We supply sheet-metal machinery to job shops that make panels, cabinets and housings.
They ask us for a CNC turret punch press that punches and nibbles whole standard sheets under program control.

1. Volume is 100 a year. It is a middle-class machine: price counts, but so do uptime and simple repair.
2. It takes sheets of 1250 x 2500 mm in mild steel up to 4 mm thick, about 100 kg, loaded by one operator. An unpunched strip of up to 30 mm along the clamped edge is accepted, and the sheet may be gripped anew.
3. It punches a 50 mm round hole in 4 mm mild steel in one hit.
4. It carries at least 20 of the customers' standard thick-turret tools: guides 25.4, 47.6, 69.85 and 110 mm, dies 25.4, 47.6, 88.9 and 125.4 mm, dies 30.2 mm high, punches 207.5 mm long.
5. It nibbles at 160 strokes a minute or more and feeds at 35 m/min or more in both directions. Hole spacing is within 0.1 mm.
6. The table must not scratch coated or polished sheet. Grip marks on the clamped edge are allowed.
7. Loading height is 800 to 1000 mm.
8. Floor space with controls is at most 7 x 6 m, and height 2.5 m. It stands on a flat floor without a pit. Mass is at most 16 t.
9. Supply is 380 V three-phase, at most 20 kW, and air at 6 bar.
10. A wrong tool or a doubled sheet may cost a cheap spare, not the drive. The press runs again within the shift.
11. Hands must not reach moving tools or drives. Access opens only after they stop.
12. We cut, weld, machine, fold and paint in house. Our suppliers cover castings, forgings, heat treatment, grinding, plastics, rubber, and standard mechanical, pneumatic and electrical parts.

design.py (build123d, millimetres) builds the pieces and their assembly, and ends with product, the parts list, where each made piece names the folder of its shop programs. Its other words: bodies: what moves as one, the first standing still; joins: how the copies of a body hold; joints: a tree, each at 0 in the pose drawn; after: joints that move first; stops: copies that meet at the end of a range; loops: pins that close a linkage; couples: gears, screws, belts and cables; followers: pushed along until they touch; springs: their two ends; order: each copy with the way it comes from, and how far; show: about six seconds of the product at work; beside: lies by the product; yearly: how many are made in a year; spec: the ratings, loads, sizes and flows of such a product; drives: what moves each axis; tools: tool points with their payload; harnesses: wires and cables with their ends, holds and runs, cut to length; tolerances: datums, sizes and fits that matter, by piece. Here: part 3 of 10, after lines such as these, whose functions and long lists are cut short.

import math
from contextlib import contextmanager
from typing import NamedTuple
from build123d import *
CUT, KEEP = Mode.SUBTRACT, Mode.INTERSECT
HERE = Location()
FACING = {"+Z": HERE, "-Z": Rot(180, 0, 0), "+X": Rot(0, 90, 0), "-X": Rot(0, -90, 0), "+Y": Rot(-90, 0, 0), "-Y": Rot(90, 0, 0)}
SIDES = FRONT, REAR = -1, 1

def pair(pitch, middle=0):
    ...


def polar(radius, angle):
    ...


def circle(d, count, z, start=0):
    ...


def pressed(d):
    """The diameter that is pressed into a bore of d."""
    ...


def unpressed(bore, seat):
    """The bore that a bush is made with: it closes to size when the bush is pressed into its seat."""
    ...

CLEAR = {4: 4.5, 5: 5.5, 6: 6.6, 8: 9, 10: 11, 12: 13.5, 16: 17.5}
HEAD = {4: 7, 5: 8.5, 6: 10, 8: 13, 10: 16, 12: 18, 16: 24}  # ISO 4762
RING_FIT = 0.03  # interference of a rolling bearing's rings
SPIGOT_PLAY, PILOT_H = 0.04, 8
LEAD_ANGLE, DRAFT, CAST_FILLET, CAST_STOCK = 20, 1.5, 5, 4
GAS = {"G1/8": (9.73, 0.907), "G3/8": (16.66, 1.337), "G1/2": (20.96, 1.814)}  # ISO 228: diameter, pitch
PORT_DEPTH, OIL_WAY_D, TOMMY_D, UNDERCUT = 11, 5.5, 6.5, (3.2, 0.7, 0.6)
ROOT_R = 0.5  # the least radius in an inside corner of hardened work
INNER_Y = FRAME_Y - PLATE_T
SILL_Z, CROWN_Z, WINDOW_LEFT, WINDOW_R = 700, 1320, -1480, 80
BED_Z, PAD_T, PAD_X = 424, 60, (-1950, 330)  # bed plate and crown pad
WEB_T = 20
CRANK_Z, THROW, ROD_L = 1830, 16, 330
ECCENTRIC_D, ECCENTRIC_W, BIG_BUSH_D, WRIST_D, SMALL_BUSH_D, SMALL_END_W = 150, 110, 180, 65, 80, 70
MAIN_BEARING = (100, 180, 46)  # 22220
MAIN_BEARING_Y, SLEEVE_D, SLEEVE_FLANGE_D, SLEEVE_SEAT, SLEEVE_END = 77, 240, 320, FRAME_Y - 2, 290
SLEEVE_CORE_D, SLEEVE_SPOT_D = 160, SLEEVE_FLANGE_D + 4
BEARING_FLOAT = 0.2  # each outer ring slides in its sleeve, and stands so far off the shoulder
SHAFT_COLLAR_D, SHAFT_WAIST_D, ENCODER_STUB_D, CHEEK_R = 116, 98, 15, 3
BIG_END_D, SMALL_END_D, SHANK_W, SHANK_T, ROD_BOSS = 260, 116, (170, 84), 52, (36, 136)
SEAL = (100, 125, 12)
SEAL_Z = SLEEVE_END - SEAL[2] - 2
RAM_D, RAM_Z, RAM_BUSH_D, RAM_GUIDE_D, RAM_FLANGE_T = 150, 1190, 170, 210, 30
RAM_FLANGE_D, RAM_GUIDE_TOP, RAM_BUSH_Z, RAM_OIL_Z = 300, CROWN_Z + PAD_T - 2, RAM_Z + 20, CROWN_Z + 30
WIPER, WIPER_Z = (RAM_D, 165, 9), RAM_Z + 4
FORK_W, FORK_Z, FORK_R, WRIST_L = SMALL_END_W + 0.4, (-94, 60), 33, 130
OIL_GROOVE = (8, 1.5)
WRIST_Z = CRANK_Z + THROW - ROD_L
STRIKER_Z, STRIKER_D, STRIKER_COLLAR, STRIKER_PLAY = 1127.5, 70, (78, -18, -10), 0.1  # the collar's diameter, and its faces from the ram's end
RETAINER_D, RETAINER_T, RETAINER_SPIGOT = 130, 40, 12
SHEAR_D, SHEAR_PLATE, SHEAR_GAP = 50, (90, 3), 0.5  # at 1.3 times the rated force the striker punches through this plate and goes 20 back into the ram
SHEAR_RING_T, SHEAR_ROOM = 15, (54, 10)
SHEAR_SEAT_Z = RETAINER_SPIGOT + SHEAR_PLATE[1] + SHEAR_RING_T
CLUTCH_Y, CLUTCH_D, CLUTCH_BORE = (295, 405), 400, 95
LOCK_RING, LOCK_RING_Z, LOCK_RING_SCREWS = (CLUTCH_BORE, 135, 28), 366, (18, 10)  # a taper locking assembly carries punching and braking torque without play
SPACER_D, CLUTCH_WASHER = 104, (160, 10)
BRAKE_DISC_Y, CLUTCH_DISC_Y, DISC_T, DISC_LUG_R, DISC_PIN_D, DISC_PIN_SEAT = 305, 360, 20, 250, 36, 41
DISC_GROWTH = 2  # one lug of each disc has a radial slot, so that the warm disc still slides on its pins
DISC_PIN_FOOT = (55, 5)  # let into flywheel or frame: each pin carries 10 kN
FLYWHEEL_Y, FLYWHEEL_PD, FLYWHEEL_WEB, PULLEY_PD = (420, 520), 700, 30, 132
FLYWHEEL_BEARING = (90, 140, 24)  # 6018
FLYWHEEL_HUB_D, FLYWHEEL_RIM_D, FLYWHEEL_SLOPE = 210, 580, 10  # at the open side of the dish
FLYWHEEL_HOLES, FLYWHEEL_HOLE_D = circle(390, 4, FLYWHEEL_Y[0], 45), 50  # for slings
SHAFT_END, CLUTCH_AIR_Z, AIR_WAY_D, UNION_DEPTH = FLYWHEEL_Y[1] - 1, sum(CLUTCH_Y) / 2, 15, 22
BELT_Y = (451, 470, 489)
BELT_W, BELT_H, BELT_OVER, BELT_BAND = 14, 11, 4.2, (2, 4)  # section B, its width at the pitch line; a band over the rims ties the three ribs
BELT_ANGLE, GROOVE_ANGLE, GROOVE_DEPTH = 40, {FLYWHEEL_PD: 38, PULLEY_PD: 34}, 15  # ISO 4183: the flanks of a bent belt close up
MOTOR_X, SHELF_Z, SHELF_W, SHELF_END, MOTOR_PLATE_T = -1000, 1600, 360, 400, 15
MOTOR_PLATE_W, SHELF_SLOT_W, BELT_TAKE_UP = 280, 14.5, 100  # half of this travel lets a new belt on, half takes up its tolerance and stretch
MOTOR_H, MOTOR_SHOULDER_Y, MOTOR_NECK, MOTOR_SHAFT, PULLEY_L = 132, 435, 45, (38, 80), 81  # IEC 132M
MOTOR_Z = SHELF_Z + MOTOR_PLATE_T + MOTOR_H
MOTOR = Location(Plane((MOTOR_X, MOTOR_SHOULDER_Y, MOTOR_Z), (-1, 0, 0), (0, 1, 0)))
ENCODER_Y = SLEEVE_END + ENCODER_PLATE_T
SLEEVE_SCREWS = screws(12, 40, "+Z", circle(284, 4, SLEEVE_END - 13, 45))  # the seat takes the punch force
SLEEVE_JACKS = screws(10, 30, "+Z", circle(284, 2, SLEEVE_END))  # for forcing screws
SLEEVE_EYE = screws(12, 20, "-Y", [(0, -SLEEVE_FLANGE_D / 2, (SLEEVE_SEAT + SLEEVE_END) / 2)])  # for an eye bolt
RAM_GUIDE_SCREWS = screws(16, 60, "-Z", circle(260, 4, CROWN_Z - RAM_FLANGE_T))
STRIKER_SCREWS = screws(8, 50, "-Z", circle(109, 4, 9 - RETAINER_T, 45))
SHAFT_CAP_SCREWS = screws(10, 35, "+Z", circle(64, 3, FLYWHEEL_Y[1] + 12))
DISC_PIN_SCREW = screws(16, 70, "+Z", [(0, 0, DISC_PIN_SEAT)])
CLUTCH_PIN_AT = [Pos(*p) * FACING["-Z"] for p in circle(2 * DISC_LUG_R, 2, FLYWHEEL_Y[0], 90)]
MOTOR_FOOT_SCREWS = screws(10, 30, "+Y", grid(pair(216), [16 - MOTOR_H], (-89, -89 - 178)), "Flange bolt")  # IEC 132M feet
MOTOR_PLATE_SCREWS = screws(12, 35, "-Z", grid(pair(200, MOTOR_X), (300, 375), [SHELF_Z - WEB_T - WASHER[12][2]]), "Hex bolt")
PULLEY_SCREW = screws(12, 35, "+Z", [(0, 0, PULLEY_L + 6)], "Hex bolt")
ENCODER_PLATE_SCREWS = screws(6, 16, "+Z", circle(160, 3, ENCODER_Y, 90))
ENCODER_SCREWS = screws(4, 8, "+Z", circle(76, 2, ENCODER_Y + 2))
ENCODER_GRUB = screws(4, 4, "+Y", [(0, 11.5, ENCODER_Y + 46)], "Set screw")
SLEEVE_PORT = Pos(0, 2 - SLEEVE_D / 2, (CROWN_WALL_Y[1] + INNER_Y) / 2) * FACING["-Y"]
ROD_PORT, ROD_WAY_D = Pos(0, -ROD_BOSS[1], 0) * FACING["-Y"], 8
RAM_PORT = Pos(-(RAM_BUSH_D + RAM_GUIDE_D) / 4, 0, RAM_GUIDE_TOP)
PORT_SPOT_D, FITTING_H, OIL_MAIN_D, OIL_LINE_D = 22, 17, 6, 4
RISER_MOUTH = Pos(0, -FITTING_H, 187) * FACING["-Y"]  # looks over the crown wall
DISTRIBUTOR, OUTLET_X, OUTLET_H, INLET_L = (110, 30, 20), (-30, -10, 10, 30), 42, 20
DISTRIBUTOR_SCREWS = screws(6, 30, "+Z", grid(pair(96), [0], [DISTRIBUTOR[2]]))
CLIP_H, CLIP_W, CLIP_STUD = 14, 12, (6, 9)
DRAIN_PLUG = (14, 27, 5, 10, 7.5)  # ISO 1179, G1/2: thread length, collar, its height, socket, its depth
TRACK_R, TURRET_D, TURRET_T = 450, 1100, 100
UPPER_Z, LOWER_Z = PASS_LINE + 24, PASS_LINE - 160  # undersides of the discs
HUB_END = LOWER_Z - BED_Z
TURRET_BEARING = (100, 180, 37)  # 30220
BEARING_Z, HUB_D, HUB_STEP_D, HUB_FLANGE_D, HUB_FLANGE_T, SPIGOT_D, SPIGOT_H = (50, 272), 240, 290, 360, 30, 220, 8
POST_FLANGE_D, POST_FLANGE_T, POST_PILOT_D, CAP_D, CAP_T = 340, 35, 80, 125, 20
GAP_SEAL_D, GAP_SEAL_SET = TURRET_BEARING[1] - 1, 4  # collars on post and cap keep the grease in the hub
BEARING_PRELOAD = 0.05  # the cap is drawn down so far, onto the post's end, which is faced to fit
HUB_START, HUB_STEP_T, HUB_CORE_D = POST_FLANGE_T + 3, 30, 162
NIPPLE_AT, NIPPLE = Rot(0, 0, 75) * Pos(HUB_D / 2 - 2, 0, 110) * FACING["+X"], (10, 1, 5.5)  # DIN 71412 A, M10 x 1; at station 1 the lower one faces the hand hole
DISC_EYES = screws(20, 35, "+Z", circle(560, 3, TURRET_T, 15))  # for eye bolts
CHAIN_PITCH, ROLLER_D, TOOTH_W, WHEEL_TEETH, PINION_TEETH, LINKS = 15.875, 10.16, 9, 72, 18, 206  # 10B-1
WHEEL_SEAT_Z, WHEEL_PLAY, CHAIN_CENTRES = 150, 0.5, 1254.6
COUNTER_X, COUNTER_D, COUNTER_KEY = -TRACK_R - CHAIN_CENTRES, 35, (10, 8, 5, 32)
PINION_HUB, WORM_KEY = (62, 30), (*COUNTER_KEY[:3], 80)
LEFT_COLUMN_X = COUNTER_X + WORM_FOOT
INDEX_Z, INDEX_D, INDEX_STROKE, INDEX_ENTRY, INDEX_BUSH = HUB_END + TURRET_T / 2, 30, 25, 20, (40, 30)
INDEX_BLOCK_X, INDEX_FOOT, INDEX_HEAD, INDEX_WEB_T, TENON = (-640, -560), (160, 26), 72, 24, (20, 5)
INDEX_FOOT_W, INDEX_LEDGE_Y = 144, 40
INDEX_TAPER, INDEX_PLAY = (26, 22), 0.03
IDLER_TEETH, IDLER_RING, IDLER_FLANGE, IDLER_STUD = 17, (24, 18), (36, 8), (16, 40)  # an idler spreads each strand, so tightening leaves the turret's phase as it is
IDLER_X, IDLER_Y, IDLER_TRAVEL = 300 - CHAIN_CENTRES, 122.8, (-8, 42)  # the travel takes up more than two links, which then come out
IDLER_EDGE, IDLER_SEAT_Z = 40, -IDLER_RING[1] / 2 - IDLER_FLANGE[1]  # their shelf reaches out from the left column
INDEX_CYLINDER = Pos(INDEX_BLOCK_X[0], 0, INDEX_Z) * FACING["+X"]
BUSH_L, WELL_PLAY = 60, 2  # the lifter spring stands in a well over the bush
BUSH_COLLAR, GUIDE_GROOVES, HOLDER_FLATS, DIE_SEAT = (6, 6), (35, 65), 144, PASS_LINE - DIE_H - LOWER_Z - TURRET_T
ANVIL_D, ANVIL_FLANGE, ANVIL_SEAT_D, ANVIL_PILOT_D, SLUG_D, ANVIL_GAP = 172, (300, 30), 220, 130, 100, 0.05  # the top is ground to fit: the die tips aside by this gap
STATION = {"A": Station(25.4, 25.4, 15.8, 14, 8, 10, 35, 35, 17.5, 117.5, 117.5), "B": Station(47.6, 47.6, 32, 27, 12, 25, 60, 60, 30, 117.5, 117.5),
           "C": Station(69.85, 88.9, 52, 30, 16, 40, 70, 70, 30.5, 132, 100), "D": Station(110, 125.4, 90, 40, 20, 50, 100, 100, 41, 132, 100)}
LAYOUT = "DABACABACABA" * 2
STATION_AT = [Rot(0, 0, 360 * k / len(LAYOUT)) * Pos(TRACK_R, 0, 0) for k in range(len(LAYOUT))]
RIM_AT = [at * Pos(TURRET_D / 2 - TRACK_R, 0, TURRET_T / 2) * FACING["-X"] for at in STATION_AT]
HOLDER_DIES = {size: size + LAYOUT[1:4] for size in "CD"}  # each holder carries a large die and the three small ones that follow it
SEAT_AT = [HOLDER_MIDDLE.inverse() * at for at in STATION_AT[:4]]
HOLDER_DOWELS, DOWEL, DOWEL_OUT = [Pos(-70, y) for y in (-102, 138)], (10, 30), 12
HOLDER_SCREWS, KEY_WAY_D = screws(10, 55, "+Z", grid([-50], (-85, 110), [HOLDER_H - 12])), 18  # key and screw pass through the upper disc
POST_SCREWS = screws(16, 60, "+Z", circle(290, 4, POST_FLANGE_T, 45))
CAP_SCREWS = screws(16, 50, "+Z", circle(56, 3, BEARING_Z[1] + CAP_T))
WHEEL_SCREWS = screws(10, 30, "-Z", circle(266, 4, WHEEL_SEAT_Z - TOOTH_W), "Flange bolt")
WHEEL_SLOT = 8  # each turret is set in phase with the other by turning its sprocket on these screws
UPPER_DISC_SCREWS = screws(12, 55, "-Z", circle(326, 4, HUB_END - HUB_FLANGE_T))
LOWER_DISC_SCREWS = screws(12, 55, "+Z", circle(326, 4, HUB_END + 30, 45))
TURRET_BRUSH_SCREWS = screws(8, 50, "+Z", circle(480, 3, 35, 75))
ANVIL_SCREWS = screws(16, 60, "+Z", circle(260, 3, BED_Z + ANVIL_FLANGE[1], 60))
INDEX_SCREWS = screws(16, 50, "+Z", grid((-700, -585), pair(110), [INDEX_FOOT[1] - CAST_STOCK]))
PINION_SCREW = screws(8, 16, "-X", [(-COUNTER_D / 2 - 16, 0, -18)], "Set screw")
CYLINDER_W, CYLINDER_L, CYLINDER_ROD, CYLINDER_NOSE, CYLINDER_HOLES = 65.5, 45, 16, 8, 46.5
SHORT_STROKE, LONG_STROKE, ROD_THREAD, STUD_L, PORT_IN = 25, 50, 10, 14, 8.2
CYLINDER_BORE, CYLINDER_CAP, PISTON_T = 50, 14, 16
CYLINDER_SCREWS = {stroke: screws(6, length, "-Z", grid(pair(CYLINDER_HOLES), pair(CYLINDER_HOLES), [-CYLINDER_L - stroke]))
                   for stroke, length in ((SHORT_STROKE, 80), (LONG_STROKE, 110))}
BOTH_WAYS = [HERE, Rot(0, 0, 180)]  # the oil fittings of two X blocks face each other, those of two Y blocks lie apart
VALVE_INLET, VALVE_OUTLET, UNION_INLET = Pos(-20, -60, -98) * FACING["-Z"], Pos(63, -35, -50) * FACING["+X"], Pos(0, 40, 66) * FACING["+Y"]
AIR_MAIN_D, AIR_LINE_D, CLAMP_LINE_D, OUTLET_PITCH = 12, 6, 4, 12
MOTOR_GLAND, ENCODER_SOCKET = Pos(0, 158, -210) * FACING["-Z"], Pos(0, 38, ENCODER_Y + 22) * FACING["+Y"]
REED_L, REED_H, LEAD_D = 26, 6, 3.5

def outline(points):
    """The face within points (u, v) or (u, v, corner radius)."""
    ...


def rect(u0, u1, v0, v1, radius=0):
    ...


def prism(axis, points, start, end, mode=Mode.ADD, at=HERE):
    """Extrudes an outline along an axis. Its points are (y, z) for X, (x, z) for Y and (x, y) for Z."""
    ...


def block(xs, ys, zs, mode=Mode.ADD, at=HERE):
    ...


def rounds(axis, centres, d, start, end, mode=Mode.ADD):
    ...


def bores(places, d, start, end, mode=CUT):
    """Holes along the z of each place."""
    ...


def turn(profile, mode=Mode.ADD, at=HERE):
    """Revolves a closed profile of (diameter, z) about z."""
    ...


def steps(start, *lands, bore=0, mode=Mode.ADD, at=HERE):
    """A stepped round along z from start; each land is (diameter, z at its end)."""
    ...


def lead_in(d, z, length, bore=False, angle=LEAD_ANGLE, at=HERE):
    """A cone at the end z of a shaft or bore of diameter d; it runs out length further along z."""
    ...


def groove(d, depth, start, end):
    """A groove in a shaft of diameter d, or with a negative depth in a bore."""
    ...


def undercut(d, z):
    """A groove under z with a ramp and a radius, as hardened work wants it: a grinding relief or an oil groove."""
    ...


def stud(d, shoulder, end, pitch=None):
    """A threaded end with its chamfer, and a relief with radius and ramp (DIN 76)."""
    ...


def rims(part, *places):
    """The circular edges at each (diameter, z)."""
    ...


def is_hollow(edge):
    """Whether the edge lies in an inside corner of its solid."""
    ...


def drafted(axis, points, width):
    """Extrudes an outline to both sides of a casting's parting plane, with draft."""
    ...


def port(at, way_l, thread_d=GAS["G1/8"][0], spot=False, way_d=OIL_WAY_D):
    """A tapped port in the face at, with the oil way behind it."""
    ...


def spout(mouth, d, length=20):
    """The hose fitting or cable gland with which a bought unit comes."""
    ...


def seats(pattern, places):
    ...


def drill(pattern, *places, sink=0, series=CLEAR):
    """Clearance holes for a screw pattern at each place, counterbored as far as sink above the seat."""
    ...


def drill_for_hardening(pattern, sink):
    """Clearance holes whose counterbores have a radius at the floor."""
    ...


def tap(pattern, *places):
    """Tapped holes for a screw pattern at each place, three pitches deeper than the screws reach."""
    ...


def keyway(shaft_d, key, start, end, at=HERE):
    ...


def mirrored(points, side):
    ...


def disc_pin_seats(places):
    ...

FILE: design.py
# ---------------------------------------------------------------- ram drive
def make_ring(bore, d, width):
    """A plain bush, nut or buffer."""
    with BuildPart() as part:
        steps(0, (d, width), bore=bore)
    return part.part


def make_lip_seal(bore, d, width):
    """The lip looks to z = 0."""
    wall = (d - bore) / 5
    with BuildPart() as part:
        turn([(d, 0), (d, width), (bore + wall, width), (bore, 0.3 * width), (bore, 0.15 * width), (bore + wall, 0.1 * width), (bore + 2 * wall, 0.75 * width), (d - wall, 0.75 * width), (d - wall, 0)])
    return part.part


def make_pin(d, length):
    with BuildPart() as part:
        Cylinder(d / 2, length)
        chamfer(part.edges().filter_by(GeomType.CIRCLE), 0.5)
    return part.part


def make_dowel():
    """ISO 8734; the lead lies on z = 0."""
    (d, length), lead = DOWEL, 2
    with BuildPart() as part:
        turn([(0, 0), (d - 2 * lead * math.tan(math.radians(15)), 0), (d, lead), (d, length, 0.08 * d), (0, length)])
    return part.part


def make_key(key):
    w, h, _, length = key
    with BuildPart() as part:
        prism("X", rect(*pair(w), *pair(length), w / 2), 0, h)
    return part.part


def make_bearing_ring(size, outer):
    """The outer ring with its seals, or the inner ring with the balls."""
    bore, d, width = size
    mean, ball = (bore + d) / 2, 0.3 * (d - bore)
    lip, land = mean - 0.6 * ball, mean + 0.6 * ball
    with BuildPart() as part:
        if outer:
            steps(0, (d, width))
            steps(0, (land, 1), (lip + 0.2, 2.5), (land, width - 2.5), (lip + 0.2, width - 1), (land, width), mode=CUT)
            with Locations((0, 0, width / 2)):
                Torus(mean / 2, ball / 2 + 0.05, mode=CUT)
        else:
            steps(0, (lip, width), bore=bore)
            with Locations(circle(mean, 14, width / 2, 10)):
                Sphere(ball / 2)
    return part.part


def make_spherical_ring(outer):
    bore, d, width = MAIN_BEARING
    mean, roller, race = (bore + d) / 2, 19.2, 82.1
    with BuildPart() as part:
        if outer:
            steps(0, (d, width))
            chamfer(part.edges().filter_by(GeomType.CIRCLE), 2.1)
        else:
            for z in pair(0.46 * width, width / 2):
                bores([Pos(*p) for p in circle(mean, 18, z)], roller, *pair(0.36 * width), Mode.ADD)
            steps(0, (mean - 0.8 * roller, width), bore=bore)
        with Locations((0, 0, width / 2)):
            Sphere(race + 0.1 * outer, mode=CUT if outer else KEEP)
    return part.part


def eccentric_shaft_body():
    seat, seat_end, land = MAIN_BEARING[0] + RING_FIT, MAIN_BEARING_Y + MAIN_BEARING[2], SEAL_Z - 10
    wheel_seat, stub_end = FLYWHEEL_BEARING[0] + RING_FIT, -ENCODER_Y - 52
    cheek, neck_d = ECCENTRIC_W / 2, SHAFT_COLLAR_D - 2 * CHEEK_R
    relief = [(SHAFT_COLLAR_D, cheek), (neck_d, cheek, CHEEK_R), (neck_d, cheek + 2 * CHEEK_R), (SHAFT_COLLAR_D, cheek + 4 * CHEEK_R)]
    journal = [*relief, (SHAFT_COLLAR_D, MAIN_BEARING_Y), (seat, MAIN_BEARING_Y, 1.6), (seat, seat_end), (SHAFT_WAIST_D, seat_end + 4), (SHAFT_WAIST_D, land - 4), (SEAL[0], land)]
    with BuildPart() as part:
        turn([(0, stub_end), (ENCODER_STUB_D, stub_end), (ENCODER_STUB_D, 1 - SLEEVE_END, 1), (SEAL[0], 1 - SLEEVE_END), *mirrored(journal, FRONT)[::-1], *journal,
              (SEAL[0], CLUTCH_Y[0]), (CLUTCH_BORE, CLUTCH_Y[0], 1), (CLUTCH_BORE, CLUTCH_Y[1] - 1), (wheel_seat, CLUTCH_Y[1] - 1, 1), (wheel_seat, SHAFT_END), (0, SHAFT_END)])
        chamfer(rims(part, (ENCODER_STUB_D, stub_end)), 0.8)
        for d, z, length in ((SEAL[0], 1 - SLEEVE_END, 1), (SEAL[0], CLUTCH_Y[0], -2), (CLUTCH_BORE, CLUTCH_Y[1] - 1, -2), (wheel_seat, SHAFT_END, -2)):
            lead_in(d, z, length)
    return part.part


def eccentric_lobe():
    with BuildPart() as part:
        Cylinder((ECCENTRIC_D - 0.1) / 2, ECCENTRIC_W)
        chamfer(part.edges().filter_by(GeomType.CIRCLE), 0.8)
    return part.part


def make_eccentric_shaft():
    with BuildPart() as part:
        add([eccentric_shaft_body(), Pos(0, -THROW) * eccentric_lobe()])
        tap(SHAFT_CAP_SCREWS)
        bores([HERE], GAS["G1/2"][0], SHAFT_END - UNION_DEPTH, SHAFT_END)  # G1/2 port for the rotary union
        bores([HERE], AIR_WAY_D, CLUTCH_AIR_Z - 10, SHAFT_END)  # air to the clutch
        rounds("X", [(0, CLUTCH_AIR_Z)], AIR_WAY_D - 2, -CLUTCH_BORE, 0, CUT)
    return part.part


def make_bearing_sleeve():
    seat, lip_d = MAIN_BEARING[1], SEAL[0] + 6
    with BuildPart() as part:
        steps(MAIN_BEARING_Y, (SLEEVE_D - SPIGOT_PLAY, SLEEVE_SEAT), (SLEEVE_FLANGE_D, SLEEVE_END), bore=lip_d)
        turn([(0, 0), (SLEEVE_CORE_D, 0), (SLEEVE_CORE_D, SLEEVE_SEAT, 2 * CAST_FILLET), (0, SLEEVE_SEAT)], CUT)  # cored oil room
        bores([HERE], seat, MAIN_BEARING_Y, MAIN_BEARING_Y + MAIN_BEARING[2] + BEARING_FLOAT)
        bores([HERE], SEAL[1], SEAL_Z, SLEEVE_END)
        lead_in(SLEEVE_D - SPIGOT_PLAY, MAIN_BEARING_Y, 3)
        lead_in(seat, MAIN_BEARING_Y, 2, bore=True)
        lead_in(SEAL[1], SLEEVE_END, -1.5, bore=True)
        chamfer(rims(part, (SLEEVE_FLANGE_D, SLEEVE_END)), 2)
        drill(SLEEVE_SCREWS, sink=13)
        for pattern in (SLEEVE_JACKS, SLEEVE_EYE, ENCODER_PLATE_SCREWS):
            tap(pattern)
        port(SLEEVE_PORT, (SLEEVE_D - SLEEVE_CORE_D) / 2, spot=True)
    return part.part


def rod_casting():
    """Parted in the plane of its swing, with stock on the eyes' faces and on the oil boss."""
    (root, tip), (boss_w, boss_h) = SHANK_W, ROD_BOSS
    with BuildPart() as casting:
        for y, d, width in ((0, BIG_END_D, ECCENTRIC_W), (ROD_L, SMALL_END_D, SMALL_END_W)):
            half = width / 2 + CAST_STOCK
            face_d = d - 2 * half * math.tan(math.radians(DRAFT))
            turn([(0, -half), (face_d, -half), (d, 0), (face_d, half), (0, half)], at=Pos(0, y))
        drafted("Z", [(-root / 2, 0), (root / 2, 0), (tip / 2, ROD_L), (-tip / 2, ROD_L)], SHANK_T)
        drafted("Z", rect(*pair(boss_w), -boss_h - CAST_STOCK, 0), boss_w)
        fillet(casting.edges().filter_by(is_hollow), CAST_FILLET)
    return casting.part


def make_connecting_rod():
    with BuildPart() as part:
        add(rod_casting())
        for side in SIDES:
            rounds("Z", [(0, 0)], BIG_END_D + 10, side * ECCENTRIC_W / 2, side * ECCENTRIC_W, CUT)
            rounds("Z", [(0, ROD_L)], SMALL_END_D + 10, side * SMALL_END_W / 2, side * SMALL_END_W, CUT)
        bores([ROD_PORT], 2 * ROD_BOSS[0], 0, 2 * CAST_STOCK)
        for y, d, width in ((0, BIG_BUSH_D, ECCENTRIC_W), (ROD_L, SMALL_BUSH_D, SMALL_END_W)):
            rounds("Z", [(0, y)], d, *pair(width), CUT)
        port(ROD_PORT, ROD_BOSS[1] + ROD_L, way_d=ROD_WAY_D)  # the way passes the big end and goes on to the wrist pin
    return part.part


def make_bronze_bush(bore, seat, length, oil_z, holes):
    """Oil comes through holes from a groove round the outside to a groove in the bore."""
    d, bore, (groove_w, groove_depth) = pressed(seat), unpressed(bore, seat), OIL_GROOVE
    with BuildPart() as part:
        steps(0, (d, length), bore=bore)
        lead_in(d, 0, 3)
        chamfer(rims(part, (bore, 0), (bore, length), (d, length)), 1)
        groove(d, groove_depth, *pair(groove_w, oil_z))
        groove(bore, -groove_depth, *pair(groove_w, oil_z))
        bores([Rot(0, 0, 360 * k / holes) * Pos(0, 0, oil_z) * FACING["+Y"] for k in range(holes)], OIL_WAY_D, 0, d)
    return part.part


def make_spacer(bore, d, length):
    with BuildPart() as part:
        steps(0, (d, length), bore=bore)
        chamfer(part.edges().filter_by(GeomType.CIRCLE), 0.5)
    return part.part


def ram_blank():
    d, top, (room_d, room_h) = RAM_D - 0.06, WRIST_Z - RAM_Z + FORK_Z[1], SHEAR_ROOM
    with BuildPart() as part:
        steps(0, (d, top))
        lead_in(d, 0, 3)
        chamfer(rims(part, (d, top)), 2)
        turn([(0, 0), (SHEAR_PLATE[0], 0), (SHEAR_PLATE[0], SHEAR_SEAT_Z, ROOT_R), (room_d, SHEAR_SEAT_Z), (room_d, SHEAR_SEAT_Z + room_h, 1), (0, SHEAR_SEAT_Z + room_h)], CUT)
        chamfer(rims(part, (SHEAR_PLATE[0], 0)), 1)
    return part.part


def make_ram():
    pin_z = WRIST_Z - RAM_Z
    with BuildPart() as part:
        add(ram_blank())
        prism("X", rect(*pair(FORK_W), pin_z + FORK_Z[0], pin_z + RAM_D, FORK_R), *pair(RAM_D), CUT)
        rounds("Y", [(0, pin_z)], WRIST_D, *pair(RAM_D), CUT)  # also takes a sling
        tap(STRIKER_SCREWS)
    return part.part


def make_wrist_pin():
    d = pressed(WRIST_D)
    with BuildPart() as part:
        Cylinder(d / 2, WRIST_L)
        for side in SIDES:
            lead_in(d, side * WRIST_L / 2, -side * 3)
    return part.part

def make_striker():
    """Its upper end is ground square and sharp, and to the length that leaves no play under the shear plate."""
    (collar_d, low, high), face, d = STRIKER_COLLAR, STRIKER_Z - RAM_Z, STRIKER_D - STRIKER_PLAY
    with BuildPart() as part:
        steps(face, (d, low), (collar_d, high), (SHEAR_D, RETAINER_SPIGOT))
        fillet(rims(part, (SHEAR_D, high)), 2)
        fillet(rims(part, (d, low)), ROOT_R)
        chamfer(rims(part, (d, face)), 2)
        chamfer(rims(part, (collar_d, low), (collar_d, high)), 0.6)
    return part.part


def make_striker_retainer():
    (collar_d, ledge, _), spigot_d = STRIKER_COLLAR, SHEAR_PLATE[0] - STRIKER_PLAY
    with BuildPart() as part:
        steps(-RETAINER_T, (RETAINER_D, 0), (spigot_d, RETAINER_SPIGOT), bore=STRIKER_D)
        bores([HERE], collar_d + 1, ledge, RETAINER_SPIGOT)
        chamfer(rims(part, (RETAINER_D, -RETAINER_T), (RETAINER_D, 0), (spigot_d, RETAINER_SPIGOT), (STRIKER_D, ledge)), 0.8)
        drill(STRIKER_SCREWS, sink=9)
    return part.part


def make_shear_plate():
    d, t = SHEAR_PLATE
    with BuildPart() as part:
        steps(0, (d - 1, t))
    return part.part


def make_shear_ring():
    d = SHEAR_PLATE[0] - STRIKER_PLAY
    with BuildPart() as part:  # the bore's edges are left sharp
        steps(0, (d, SHEAR_RING_T), bore=SHEAR_D + SHEAR_GAP)
        chamfer(rims(part, (d, 0), (d, SHEAR_RING_T)), 1)
    return part.part


def make_ram_guide():
    seat, spigot = CROWN_Z - RAM_FLANGE_T, RAM_GUIDE_D - SPIGOT_PLAY
    with BuildPart() as part:
        steps(RAM_Z, (RAM_GUIDE_D, seat), (RAM_FLANGE_D, CROWN_Z), (spigot, RAM_GUIDE_TOP))
        steps(RAM_Z, (WIPER[1], WIPER_Z + WIPER[2]), (RAM_D + 6, RAM_BUSH_Z), (RAM_BUSH_D, RAM_GUIDE_TOP), mode=CUT)
        fillet(rims(part, (RAM_GUIDE_D, seat)), CAST_FILLET)
        chamfer(rims(part, (RAM_GUIDE_D, RAM_Z), (RAM_FLANGE_D, seat), (RAM_FLANGE_D, CROWN_Z)), 1.5)
        lead_in(spigot, RAM_GUIDE_TOP, -3)
        lead_in(RAM_BUSH_D, RAM_GUIDE_TOP, -2, bore=True)
        lead_in(WIPER[1], RAM_Z, 2, bore=True)
        groove(RAM_BUSH_D, RAM_BUSH_D / 2 + RAM_PORT.position.X, *pair(OIL_GROOVE[0], RAM_OIL_Z))  # oil gallery
        port(RAM_PORT, RAM_GUIDE_TOP - RAM_OIL_Z)
        drill(RAM_GUIDE_SCREWS)
    return part.part


def belt_flank(angle, depth):
    """The top and the foot of a flank, each as its height over the pitch line and its half width."""
    return [(rise, BELT_W / 2 + rise * math.tan(math.radians(angle / 2))) for rise in (BELT_OVER, BELT_OVER - depth)]


def belt_grooves(pitch_d, middles):
    flank = belt_flank(GROOVE_ANGLE[pitch_d], GROOVE_DEPTH)
    for z in middles:
        turn([(pitch_d + 2 * rise, z + half) for rise, half in flank + mirrored(flank, FRONT)[::-1]], CUT)


def flywheel_dish(top):
    """The cast hollow between hub and rim, as far out as top."""
    web = FLYWHEEL_Y[0] + FLYWHEEL_WEB
    flare = FLYWHEEL_SLOPE * (top - FLYWHEEL_Y[1]) / (FLYWHEEL_Y[1] - web)
    return [(FLYWHEEL_RIM_D + flare, top), (FLYWHEEL_RIM_D - FLYWHEEL_SLOPE, web, 3 * CAST_FILLET), (FLYWHEEL_HUB_D + FLYWHEEL_SLOPE, web, 3 * CAST_FILLET), (FLYWHEEL_HUB_D - flare, top)]


def make_flywheel():
    (near, far), (_, d, width), rim = FLYWHEEL_Y, FLYWHEEL_BEARING, FLYWHEEL_PD + 2 * BELT_OVER
    seat = d - RING_FIT
    with BuildPart() as part:
        steps(near, (rim, far))
        turn(flywheel_dish(far), CUT)
        steps(near, (seat, near + width), (d - 12, far - width), (seat, far), mode=CUT)
        lead_in(seat, near, 2, bore=True)
        lead_in(seat, far, -2, bore=True)
        chamfer(rims(part, (rim, near), (rim, far)), 3)
        belt_grooves(FLYWHEEL_PD, BELT_Y)
        bores([Pos(*p) for p in FLYWHEEL_HOLES], FLYWHEEL_HOLE_D, 0, FLYWHEEL_WEB)
        disc_pin_seats(CLUTCH_PIN_AT)
    return part.part


def make_shaft_cap():
    with BuildPart() as part:
        steps(FLYWHEEL_Y[1], (SPACER_D, FLYWHEEL_Y[1] + 12), bore=34)
        chamfer(part.edges().filter_by(GeomType.CIRCLE), 0.5)
        drill(SHAFT_CAP_SCREWS)
    return part.part


def make_clutch_body():
    with BuildPart() as part:
        steps(CLUTCH_Y[0], (CLUTCH_D, BRAKE_DISC_Y - 0.5), (260, BRAKE_DISC_Y + DISC_T + 0.5), (CLUTCH_D, CLUTCH_DISC_Y), (260, CLUTCH_DISC_Y + DISC_T),
              (CLUTCH_D, CLUTCH_Y[1]), bore=CLUTCH_BORE)
        chamfer(rims(part, (CLUTCH_BORE, CLUTCH_Y[0])), 1)
        bores([HERE], LOCK_RING[1], LOCK_RING_Z, CLUTCH_Y[1])
        steps(CLUTCH_AIR_Z - 8, (245, CLUTCH_AIR_Z + 8), bore=140, mode=CUT)  # air room behind the piston
        rounds("X", [(0, CLUTCH_AIR_Z)], AIR_WAY_D - 2, -CLUTCH_BORE, 0, CUT)
        bores([Pos(*p) for p in circle(210, 12, CLUTCH_Y[1], 15)], 34, -40, 0)  # pockets of the brake springs
    return part.part


def make_locking_assembly():
    (bore, d, width), (count, screw_d) = LOCK_RING, LOCK_RING_SCREWS
    with BuildPart() as part:
        steps(0, (d, width), bore=bore)
        for seat in map(Pos, circle((bore + d) / 2, count, width)):
            steps(0, (HEAD[screw_d], screw_d), at=seat)
            prism("Z", hexagon(0.8 * screw_d), screw_d / 2, screw_d, CUT, seat)
    return part.part


def make_clutch_spacer():
    d, t = CLUTCH_WASHER
    with BuildPart() as part:
        steps(0, (d, t), (SPACER_D, FLYWHEEL_Y[0] - CLUTCH_Y[1]), bore=FLYWHEEL_BEARING[0] + 0.2)
        chamfer(part.edges().filter_by(GeomType.CIRCLE).filter_by(is_hollow, reverse=True), 0.5)
    return part.part


def make_friction_disc(brake):
    start, lugs = (BRAKE_DISC_Y, HERE) if brake else (CLUTCH_DISC_Y, Rot(0, 0, 90))
    with BuildPart() as part:
        steps(start, (CLUTCH_D + 20, start + DISC_T))
        prism("Z", rect(*pair(2 * DISC_LUG_R + 70), *pair(70), 35), start, start + DISC_T, at=lugs)
        bores([HERE], 260.2, start, start + DISC_T)
        bores([lugs * Pos(DISC_LUG_R, 0)], DISC_PIN_D, start, start + DISC_T)
        prism("Z", rect(*pair(DISC_PIN_D + DISC_GROWTH, -DISC_LUG_R), *pair(DISC_PIN_D), DISC_PIN_D / 2), start, start + DISC_T, CUT, lugs)
    return part.part


def make_disc_pin():
    """A friction disc floats on two of these."""
    foot_d, sole = DISC_PIN_FOOT[0] - SPIGOT_PLAY, -DISC_PIN_FOOT[1]
    with BuildPart() as part:
        turn([(CLEAR[16], sole), (foot_d, sole), (foot_d, 37), (DISC_PIN_D - 0.1, 37, 1), (DISC_PIN_D - 0.1, 62), (DISC_PIN_D - 3, 64), (CLEAR[16], 64)])
        drill_for_hardening(DISC_PIN_SCREW, sink=23)
    return part.part


def make_union_rotor():
    with BuildPart() as part:
        steps(-14, (GAS["G1/2"][0], 0), (30, 28), (20, 46), (26, 50), bore=12)  # G1/2
    return part.part


def make_union_housing():
    with BuildPart() as part:
        steps(28.1, (44, 85))
        bores([HERE], 20.1, 28.1, 78)
        bores([HERE], 26.2, 45.9, 50.1)  # rides on the rotor's collar
        spout(UNION_INLET, AIR_MAIN_D, 22)  # faces down
    return part.part


def make_motor_plate():
    with BuildPart() as part:
        prism("Z", rect(*pair(MOTOR_PLATE_W, MOTOR_X), 130, SHELF_END, 8), SHELF_Z, SHELF_Z + MOTOR_PLATE_T)
        tap(MOTOR_PLATE_SCREWS)
        tap(MOTOR_FOOT_SCREWS, MOTOR)  # IEC 132M base
    return part.part


def make_main_motor_case():
    with BuildPart() as part:
        steps(-425, (258, -320), (226, -20), (120, -2))
        for angle in range(-15, 196, 15):  # cooling fins
            block((100, 129), pair(4), (-320, -40), at=Rot(0, 0, angle))
        block(pair(256), (-MOTOR_H, 16 - MOTOR_H), (-295, -61))
        block(pair(150), (-MOTOR_H, -60), (-295, -61))
        block(pair(120), (100, 188), (-190, -70))  # terminal box
        spout(MOTOR_GLAND, 12)
        drill(MOTOR_FOOT_SCREWS)
        bores([HERE], MOTOR_NECK + 0.2, -300, 0)
        for d in range(100, 240, 32):  # grille of the fan cowl
            steps(-425, (d, -415), bore=d - 20, mode=CUT)
    return part.part


def make_main_motor_shaft():
    with BuildPart() as part:
        steps(-290, (MOTOR_NECK, 0), MOTOR_SHAFT)
        block((0, MOTOR_SHAFT[0] / 2 + 3), pair(10), (5, 75))  # key
        tap(PULLEY_SCREW)
    return part.part


def make_motor_pulley():
    with BuildPart() as part:
        steps(0, (PULLEY_PD + 2 * BELT_OVER, 70), (70, PULLEY_L), bore=MOTOR_SHAFT[0])
        chamfer(part.edges().filter_by(GeomType.CIRCLE).filter_by(is_hollow, reverse=True), 1)
        belt_grooves(PULLEY_PD, [y - MOTOR_SHOULDER_Y for y in BELT_Y])
        keyway(MOTOR_SHAFT[0], COUNTER_KEY, 0, PULLEY_L)  # keyed hub 38
    return part.part


def belt_section(angle):
    flank, (under, back) = belt_flank(angle, BELT_H), (BELT_OVER + rise for rise in BELT_BAND)
    flank.insert(0, (under, flank[0][1]))
    ribs = [(rise, y - BELT_Y[1] + half) for y in BELT_Y for rise, half in mirrored(flank, FRONT) + flank[::-1]]
    return outline([(back, ribs[0][1]), *ribs[1:-1], (back, ribs[-1][1])])


def make_v_belt():
    centres = math.hypot(MOTOR_X, MOTOR_Z - CRANK_Z)
    lean = math.degrees(math.asin((FLYWHEEL_PD - PULLEY_PD) / 2 / centres))
    on_wheel = lambda d, angle: Rot(0, 0, angle) * Pos(d / 2, 0) * FACING["-Y"]
    with BuildPart() as part:
        for at, d, half_wrap in ((Rot(0, 0, 180), FLYWHEEL_PD, 90 + lean), (Pos(centres, 0), PULLEY_PD, 90 - lean)):
            revolve(belt_section(GROOVE_ANGLE[d]).moved(at * on_wheel(d, -half_wrap)), Axis.Z.located(at), 2 * half_wrap)
        for side in SIDES:
            extrude(belt_section(BELT_ANGLE).moved(on_wheel(FLYWHEEL_PD, side * (90 - lean))), centres * math.cos(math.radians(lean)), polar(1, -side * lean))
    return part.part


def make_encoder_plate():
    with BuildPart() as part:
        steps(SLEEVE_END, (180, ENCODER_Y), bore=20)
        drill(ENCODER_PLATE_SCREWS)
        tap(ENCODER_SCREWS)
    return part.part


def make_encoder_case():
    with BuildPart() as part:
        steps(ENCODER_Y, (58, ENCODER_Y + 40))
        steps(-12, (15, 0), at=ENCODER_SOCKET)
        prism("Z", rect(*pair(88), *pair(16), 4), ENCODER_Y, ENCODER_Y + 2)
        bores([HERE], 24.2, ENCODER_Y, ENCODER_Y + 40)
        drill(ENCODER_SCREWS)
    return part.part


def make_encoder_hub():
    with BuildPart() as part:
        steps(ENCODER_Y + 1, (24, ENCODER_Y + 52), bore=ENCODER_STUB_D)
        bores(ENCODER_GRUB.seats, ENCODER_GRUB.d, -6, 1)
    return part.part


def make_oil_fitting():
    with BuildPart() as part:
        steps(-6, (GAS["G1/8"][0], 0), (10, FITTING_H - 2), (8, FITTING_H))
        prism("Z", hexagon(13), 0, 5)
        steps(-6, (3, 2), (OIL_LINE_D + 0.2, FITTING_H), mode=CUT)
    return part.part


def make_drain_plug():
    length, collar_d, collar_t, socket, socket_depth = DRAIN_PLUG
    with BuildPart() as part:
        steps(-length, (GAS["G1/2"][0], 0), (collar_d, collar_t))
        prism("Z", hexagon(socket), collar_t - socket_depth, collar_t, CUT)
    return part.part


def make_oil_riser():
    top = RISER_MOUTH.position.Z
    with BuildPart() as part:
        steps(-6, (GAS["G1/8"][0], 0), (12, top - 7))
        block(pair(14), pair(14), pair(14, top))
        steps(-10, (10, 0), at=RISER_MOUTH)
        bores([HERE], 3, -6, top)
        bores([RISER_MOUTH], OIL_LINE_D + 0.2, -FITTING_H - 3, 0)
    return part.part


def make_oil_distributor():
    """Each outlet meters its own shot when the pump raises the pressure."""
    w, h, t = DISTRIBUTOR
    inlet = Pos(0, 0, t / 2) * FACING["-Y"]
    with BuildPart() as part:
        block(pair(w), pair(h), (0, t))
        prism("Z", hexagon(14), h / 2, h / 2 + INLET_L, at=inlet)
        for x in OUTLET_X:
            prism("Z", hexagon(13), t, OUTLET_H - 8, at=Pos(x, 0))
            prism("Z", hexagon(10), OUTLET_H - 8, OUTLET_H, at=Pos(x, 0))
        bores([Pos(x, 0) for x in OUTLET_X], OIL_LINE_D + 0.2, t / 2, OUTLET_H)
        bores([inlet], OIL_MAIN_D + 0.2, 0, h / 2 + INLET_L)
        rounds("X", [(0, t / 2)], 8, OUTLET_X[0] - 4, OUTLET_X[-1] + 4, CUT)
        drill(DISTRIBUTOR_SCREWS)
    return part.part


def make_hose_clip(d):
    with BuildPart() as part:
        prism("X", [(-8, 0), (8, 0), (8, CLIP_H + 8, 6), (-8, CLIP_H + 8, 6)], *pair(CLIP_W))
        steps(-CLIP_STUD[1], (CLIP_STUD[0], 0))
        rounds("X", [(0, CLIP_H)], d, *pair(CLIP_W), CUT)
    return part.part


# ---------------------------------------------------------------- turrets
def make_turret_post():
    (bore, _, width), top = TURRET_BEARING, BEARING_Z[1] - BEARING_PRELOAD
    seat, waist = bore + RING_FIT, (BEARING_Z[0] + width, BEARING_Z[1] - width)
    with BuildPart() as part:
        steps(-PILOT_H, (POST_PILOT_D - SPIGOT_PLAY, 0), (POST_FLANGE_D, POST_FLANGE_T), (GAP_SEAL_D, BEARING_Z[0] - GAP_SEAL_SET), (CAP_D, BEARING_Z[0]), (seat, top))
        turn([(seat, waist[0]), (bore - 2, waist[0] + 4), (bore - 2, waist[1] - 4), (seat, waist[1])], CUT)
        fillet(rims(part, (seat, BEARING_Z[0])), 2)
        chamfer(rims(part, (POST_PILOT_D, -PILOT_H), (POST_FLANGE_D, 0), (POST_FLANGE_D, POST_FLANGE_T)), 1.5)
        lead_in(seat, top, -3)
        drill(POST_SCREWS)
        tap(CAP_SCREWS)  # these also take an eye bolt
    return part.part


def make_turret_cap():
    with BuildPart() as part:
        steps(BEARING_Z[1], (CAP_D, BEARING_Z[1] + GAP_SEAL_SET), (GAP_SEAL_D, BEARING_Z[1] + CAP_T))
        chamfer(rims(part, (GAP_SEAL_D, BEARING_Z[1] + GAP_SEAL_SET), (GAP_SEAL_D, BEARING_Z[1] + CAP_T)), 1)
        drill(CAP_SCREWS)
    return part.part


def make_taper_ring(outer):
    bore, d, width = TURRET_BEARING
    with BuildPart() as part:
        if outer:
            turn([(148.8, 0), (d, 0, 2.5), (d, 29), (165.4, 29)])
        else:
            turn([(bore, 3), (120, 3), (120, 7.4), (116, 7.4), (126, 30.5), (139, 30.5), (139, width), (bore, width, 3)])
            add([Solid.make_cone(9, 9.75, 23).moved(Rot(0, 0, 18 * k) * Pos(67.2, 0, 7.8) * Rot(0, 14.1, 0)) for k in range(20)])
    return part.part


def hub_waist(top):
    """The cast waist between the sprocket's flange and the disc's, which begins at top."""
    low, lean = WHEEL_SEAT_Z + HUB_STEP_T, (HUB_FLANGE_D - HUB_D) * math.tan(math.radians(2 * DRAFT))
    return [(2 * HUB_FLANGE_D - HUB_D, low - lean), (HUB_D, low, 2 * CAST_FILLET), (HUB_D, top, 2 * CAST_FILLET), (2 * HUB_FLANGE_D - HUB_D, top + lean)]


def make_turret_hub():
    _, d, width = TURRET_BEARING
    seat, flange, top = d - RING_FIT, HUB_END - HUB_FLANGE_T, HUB_END + SPIGOT_H
    with BuildPart() as part:
        steps(HUB_START, (HUB_D, WHEEL_SEAT_Z), (HUB_STEP_D, flange), (HUB_FLANGE_D, HUB_END), (SPIGOT_D - SPIGOT_PLAY, top))
        turn(hub_waist(flange - 2 * CAST_STOCK), CUT)
        steps(HUB_START, (seat, BEARING_Z[0] + width), (HUB_CORE_D, BEARING_Z[1] - width), (seat, top), mode=CUT)
        chamfer(rims(part, (HUB_D, HUB_START), (HUB_FLANGE_D, flange), (HUB_FLANGE_D, HUB_END), (SPIGOT_D, top)), 1.5)
        lead_in(seat, HUB_START, 3, bore=True)
        lead_in(seat, top, -3, bore=True)
        tap(WHEEL_SCREWS)
        drill(UPPER_DISC_SCREWS)
        tap(LOWER_DISC_SCREWS)  # these also take eye bolts
        port(NIPPLE_AT, (HUB_D - HUB_CORE_D) / 2, NIPPLE[0], spot=True)  # grease enters between the bearings
    return part.part


def make_grease_nipple():
    d, _, depth = NIPPLE
    with BuildPart() as part:
        turn([(2, -depth), (d, -depth), (d, 3), (5, 3), (5, 5.5), (7, 7.5, 1), (4, 10.5), (2, 10.5)])
        prism("Z", hexagon(11), 0, 3)
        bores([HERE], 2, 0, 3)
    return part.part


def stations(size):
    return [at for at, letter in zip(STATION_AT, LAYOUT) if letter == size]


def holders(sizes=HOLDER_DIES):
    return [at * SEAT_AT[0].inverse() for size in sizes for at in stations(size)]


def holder_dowels():
    return [at * dowel for at in holders() for dowel in HOLDER_DOWELS]


def bush_d(size):
    return round(STATION[size].guide) + 14


def turret_blank():
    with BuildPart() as part:
        steps(0, (TURRET_D, TURRET_T), bore=SPIGOT_D)
        for d, size in ((TURRET_D, 2), (SPIGOT_D, 1)):
            chamfer(rims(part, (d, 0), (d, TURRET_T)), size)
    return part.part


def turret_disc_features():
    add(turret_blank())
    tap(DISC_EYES)
    bores(RIM_AT, INDEX_BUSH[0], -1, INDEX_BUSH[1] + 1)


def make_upper_disc():
    with BuildPart() as part:
        turret_disc_features()
        for size in STATION:
            bores(stations(size), bush_d(size), 0, TURRET_T)
            bores(stations(size), bush_d(size) + BUSH_COLLAR[0] + WELL_PLAY, BUSH_L - BUSH_COLLAR[1], TURRET_T)
        bores(seats(HOLDER_SCREWS, holders()), KEY_WAY_D, -TURRET_T, TURRET_T)
        tap(UPPER_DISC_SCREWS, Pos(0, 0, TURRET_T + HUB_END) * FACING["-Z"])
    return part.part


def make_lower_disc():
    top = Pos(0, 0, TURRET_T)
    with BuildPart() as part:
        turret_disc_features()
        for size, s in STATION.items():
            bores(stations(size), round(s.body) + 5, 0, TURRET_T)  # slug holes
        tap(HOLDER_SCREWS, *[top * at for at in holders()])
        bores([top * at for at in holder_dowels()], DOWEL[0], DOWEL_OUT - DOWEL[1] - 1, 0)  # reamed in the setting in which both discs are bored
        drill(LOWER_DISC_SCREWS, Pos(0, 0, -HUB_END), sink=TURRET_T)
        tap(TURRET_BRUSH_SCREWS, top)
    return part.part


def make_index_bush():
    (d, length), (mouth, throat) = INDEX_BUSH, INDEX_TAPER
    with BuildPart() as part:
        turn([(mouth, 0), (pressed(d), 0), (pressed(d), length), (throat, length), (throat, INDEX_ENTRY)])
        lead_in(pressed(d), length, -2)
        chamfer(rims(part, (d, 0)), 0.5)
    return part.part


def make_index_pin():
    mouth = -INDEX_BLOCK_X[0] - TURRET_D / 2 + 1 - CYLINDER_NOSE - INDEX_STROKE
    d, root, length = INDEX_D - INDEX_PLAY, INDEX_TAPER[0] - INDEX_PLAY, INDEX_ENTRY - 1
    tip = root - (INDEX_TAPER[0] - INDEX_TAPER[1]) * length / INDEX_ENTRY
    with BuildPart() as part:
        turn([(0, 0), (d, 0), (d, mouth - 4), (root, mouth), (tip, mouth + length), (0, mouth + length)])
        chamfer(rims(part, (d, 0), (tip, mouth + length)), 1)
        stud(ROD_THREAD, 0, -STUD_L)
        rounds("Y", [(0, 12)], TOMMY_D, -d, d, CUT)
    return part.part


def index_bracket_casting():
    """Parted through its web, with stock under the foot and on the cylinder's face."""
    (back, front), (foot_w, foot_t) = INDEX_BLOCK_X, INDEX_FOOT
    heel = front - foot_w
    with BuildPart() as casting:
        drafted("Y", rect(heel, front, -TENON[1] - CAST_STOCK, foot_t), INDEX_FOOT_W)
        drafted("Y", [(heel + 10, 10), (front - 20, 10), (front - 20, INDEX_Z), (back + 20, INDEX_Z)], INDEX_WEB_T)
        drafted("Y", rect(front - 8 - INDEX_WEB_T, front - 8, 10, INDEX_Z), INDEX_HEAD - 14)
        drafted("Y", rect(back - CAST_STOCK, front, *pair(INDEX_HEAD, INDEX_Z)), INDEX_HEAD)
        fillet(casting.edges().filter_by(is_hollow), CAST_FILLET)
    return casting.part


def make_index_bracket():
    (back, front), foot_w = INDEX_BLOCK_X, INDEX_FOOT[0]
    half = (TENON[0] - SPIGOT_PLAY) / 2
    with BuildPart() as part:
        add(index_bracket_casting())
        prism("X", [(-foot_w, 0), (-half, 0), (-half, -TENON[1]), (half, -TENON[1]), (half, 0), (foot_w, 0), (0, -foot_w)], front - 2 * foot_w, 0, CUT)
        bores([INDEX_CYLINDER], 1.5 * INDEX_HEAD, -2 * CAST_STOCK, 0)
        rounds("X", [(0, INDEX_Z)], INDEX_D, back, front, CUT)
        for side in SIDES:  # milled ledges for the screw heads
            block((front - 2 * foot_w, 0), (side * INDEX_LEDGE_Y, side * INDEX_FOOT_W), (INDEX_SCREWS.seats[0].position.Z, 2 * INDEX_FOOT[1]), CUT)
        drill(INDEX_SCREWS)
        tap(CYLINDER_SCREWS[INDEX_STROKE], INDEX_CYLINDER)
    return part.part


def make_idler_bar():
    slot = IDLER_STUD[0] + 1
    with BuildPart() as part:
        block((LEFT_COLUMN_X + WEB_T + TRACK_R - IDLER_X, IDLER_EDGE), pair(2 * INNER_Y), (0, WEB_T))
        for way in BOTH_WAYS:
            prism("Z", rect(*pair(slot), IDLER_Y + IDLER_TRAVEL[0] - slot / 2, IDLER_Y + IDLER_TRAVEL[1] + slot / 2, slot / 2), 0, WEB_T, CUT, way)
    return part.part


def make_idler_sprocket():
    with BuildPart() as part:  # the balls of its bearing aren't drawn
        sprocket_teeth(IDLER_TEETH)
        steps(-6, (40, 6))
        bores([HERE], IDLER_RING[0] + 0.1, -TOOTH_W, TOOTH_W)
    return part.part


def make_idler_stud():
    """With the bearing's inner ring, and a hexagon for the spanner."""
    (ring_d, ring_w), (flats, flange_t), (d, length) = IDLER_RING, IDLER_FLANGE, IDLER_STUD
    with BuildPart() as part:
        steps(IDLER_SEAT_Z - length, (d, IDLER_SEAT_Z), (ring_d, ring_w / 2))
        prism("Z", hexagon(flats), IDLER_SEAT_Z, IDLER_SEAT_Z + flange_t)
    return part.part


def make_cylinder_body(stroke):
    """The rear face lies on z = 0."""
    length = CYLINDER_L + stroke
    with BuildPart() as part:
        prism("Z", rect(*pair(CYLINDER_W), *pair(CYLINDER_W), 6.5), 0, length)
        for angle in (0, 90, 180):  # grooves for reed switches
            block((CYLINDER_W / 2 - 4.5, CYLINDER_W / 2), pair(5.2), (2 * PORT_IN, length - 2 * PORT_IN), CUT, Rot(0, 0, angle))
        steps(CYLINDER_CAP, (CYLINDER_BORE, length - CYLINDER_CAP), (CYLINDER_ROD + 0.2, length), mode=CUT)
        rounds("Y", [(0, PORT_IN), (0, length - PORT_IN)], 3, -CYLINDER_W / 2, -CYLINDER_ROD, CUT)  # air ways
        rounds("Z", [(0, -CYLINDER_ROD)], 5, PORT_IN - 2, length - PORT_IN + 2, CUT)
        drill(CYLINDER_SCREWS[stroke], Pos(0, 0, length))
        rounds("Y", [(0, PORT_IN), (0, length - PORT_IN)], AIR_LINE_D + 0.2, -CYLINDER_W / 2, 7.5 - CYLINDER_W / 2, CUT)  # push-in fittings in the G1/8 ports
    return part.part


def make_reed_switch():
    """Its foot clamps in the cylinder's groove."""
    with BuildPart() as part:
        block(pair(5.2), (-4.5, 0), pair(REED_L))
        block(pair(8), (0, REED_H), pair(REED_L))
    return part.part


def make_cylinder_rod(stroke):
    """Drawn in."""
    end = CYLINDER_L + stroke + CYLINDER_NOSE
    with BuildPart() as part:
        steps(CYLINDER_CAP + 0.5, (CYLINDER_BORE - 0.2, CYLINDER_CAP + 0.5 + PISTON_T), (CYLINDER_ROD, end))
        bores([HERE], 10, end - 16, end)
    return part.part


def anvil_d(z):
    """The cast column's diameter at the height z."""
    return ANVIL_D + 2 * (LOWER_Z - z) * math.tan(math.radians(DRAFT))


def make_anvil():
    (flange_d, flange_t), top = ANVIL_FLANGE, LOWER_Z - ANVIL_GAP
    seat = BED_Z + flange_t
    shoulder = seat + CAST_STOCK
    with BuildPart() as part:
        turn([(0, BED_Z), (flange_d, BED_Z), (flange_d, seat), (ANVIL_SEAT_D, seat, 1), (ANVIL_SEAT_D, shoulder), (anvil_d(shoulder), shoulder, 8), (anvil_d(top), top), (0, top)])
        steps(BED_Z - PILOT_H, (ANVIL_PILOT_D - SPIGOT_PLAY, BED_Z))
        undercut(ANVIL_PILOT_D - SPIGOT_PLAY, BED_Z)
        chamfer(rims(part, (ANVIL_PILOT_D, BED_Z - PILOT_H), (flange_d, BED_Z), (flange_d, seat)), 1.5)
        bores([HERE], SLUG_D, BED_Z - PILOT_H, top)  # cored slug passage
        drill(ANVIL_SCREWS)
    return part.part


def pitch_radius(teeth):
    return CHAIN_PITCH / 2 / math.sin(math.pi / teeth)


def tip_d(teeth):
    return round(2 * pitch_radius(teeth) + 7)


def tooth_gap(teeth):
    """The ISO 606 gap on +x: a roller seat between two flank arcs, carried on past the tips."""
    centre, seat, flank, half = Vector(pitch_radius(teeth), 0), ROLLER_D / 2 + 0.1, 0.12 * ROLLER_D * (teeth + 2), 62 - 45 / teeth
    foot = centre + polar(seat, 180 - half)
    middle, tip = (foot + polar(flank, 180 - half) + polar(flank, math.degrees(run / flank) - half) for run in (ROLLER_D / 2, ROLLER_D))
    with BuildLine() as gap:
        ThreePointArc(foot, middle, tip)
        mirror(about=Plane.XZ)
        ThreePointArc(foot, centre - (seat, 0), (foot.X, -foot.Y))
        Line(tip, (tip.X, -tip.Y))
    return Face(gap.wire())


def sprocket_teeth(teeth):
    """A 10B toothed plate about z = 0, with a roller seat on +x, and on -x if the teeth are even in number; the tips are eased to enter the links."""
    d = tip_d(teeth)
    half = [(0, TOOTH_W / 2), (d - 16, TOOTH_W / 2), (d, TOOTH_W / 2 - 1.6)]
    turn(half + mirrored(half, -1)[::-1])
    gap = Solid.extrude(Pos(0, 0, -TOOTH_W) * tooth_gap(teeth), (0, 0, 2 * TOOTH_W))
    add([gap.moved(Rot(0, 0, 360 * k / teeth)) for k in range(teeth)], mode=CUT)


def wheel_slot():
    w = CLEAR[WHEEL_SCREWS.d]
    return rect(*pair(w, WHEEL_SCREWS.seats[0].position.X), *pair(w + WHEEL_SLOT), w / 2)

def make_turret_sprocket():
    with BuildPart() as part:
        sprocket_teeth(WHEEL_TEETH)
        bores([HERE], HUB_D + WHEEL_PLAY, -TOOTH_W, TOOTH_W)
        for angle in range(0, 360, 360 // len(WHEEL_SCREWS.seats)):
            prism("Z", wheel_slot(), -TOOTH_W, TOOTH_W, CUT, Rot(0, 0, angle))
            bores([Rot(0, 0, angle + 45) * Pos(WHEEL_SCREWS.seats[0].position.X, 0)], CLEAR[WHEEL_SCREWS.d], -TOOTH_W, TOOTH_W)  # for the milling fixture
    return part.part


def make_drive_sprocket():
    hub_d, hub_l = PINION_HUB
    with BuildPart() as part:
        sprocket_teeth(PINION_TEETH)
        steps(-hub_l, (hub_d, 0))
        fillet(rims(part, (hub_d, -TOOTH_W / 2)), 2)
        bores([HERE], COUNTER_D, -hub_l, TOOTH_W)
        chamfer(rims(part, (hub_d, -hub_l), (COUNTER_D, -hub_l), (COUNTER_D, TOOTH_W / 2)), 1)
        keyway(COUNTER_D, COUNTER_KEY, -hub_l, TOOTH_W)  # keyed hub 35
        bores(PINION_SCREW.seats, PINION_SCREW.d, -PINION_SCREW.length - 3, 0)
    return part.part
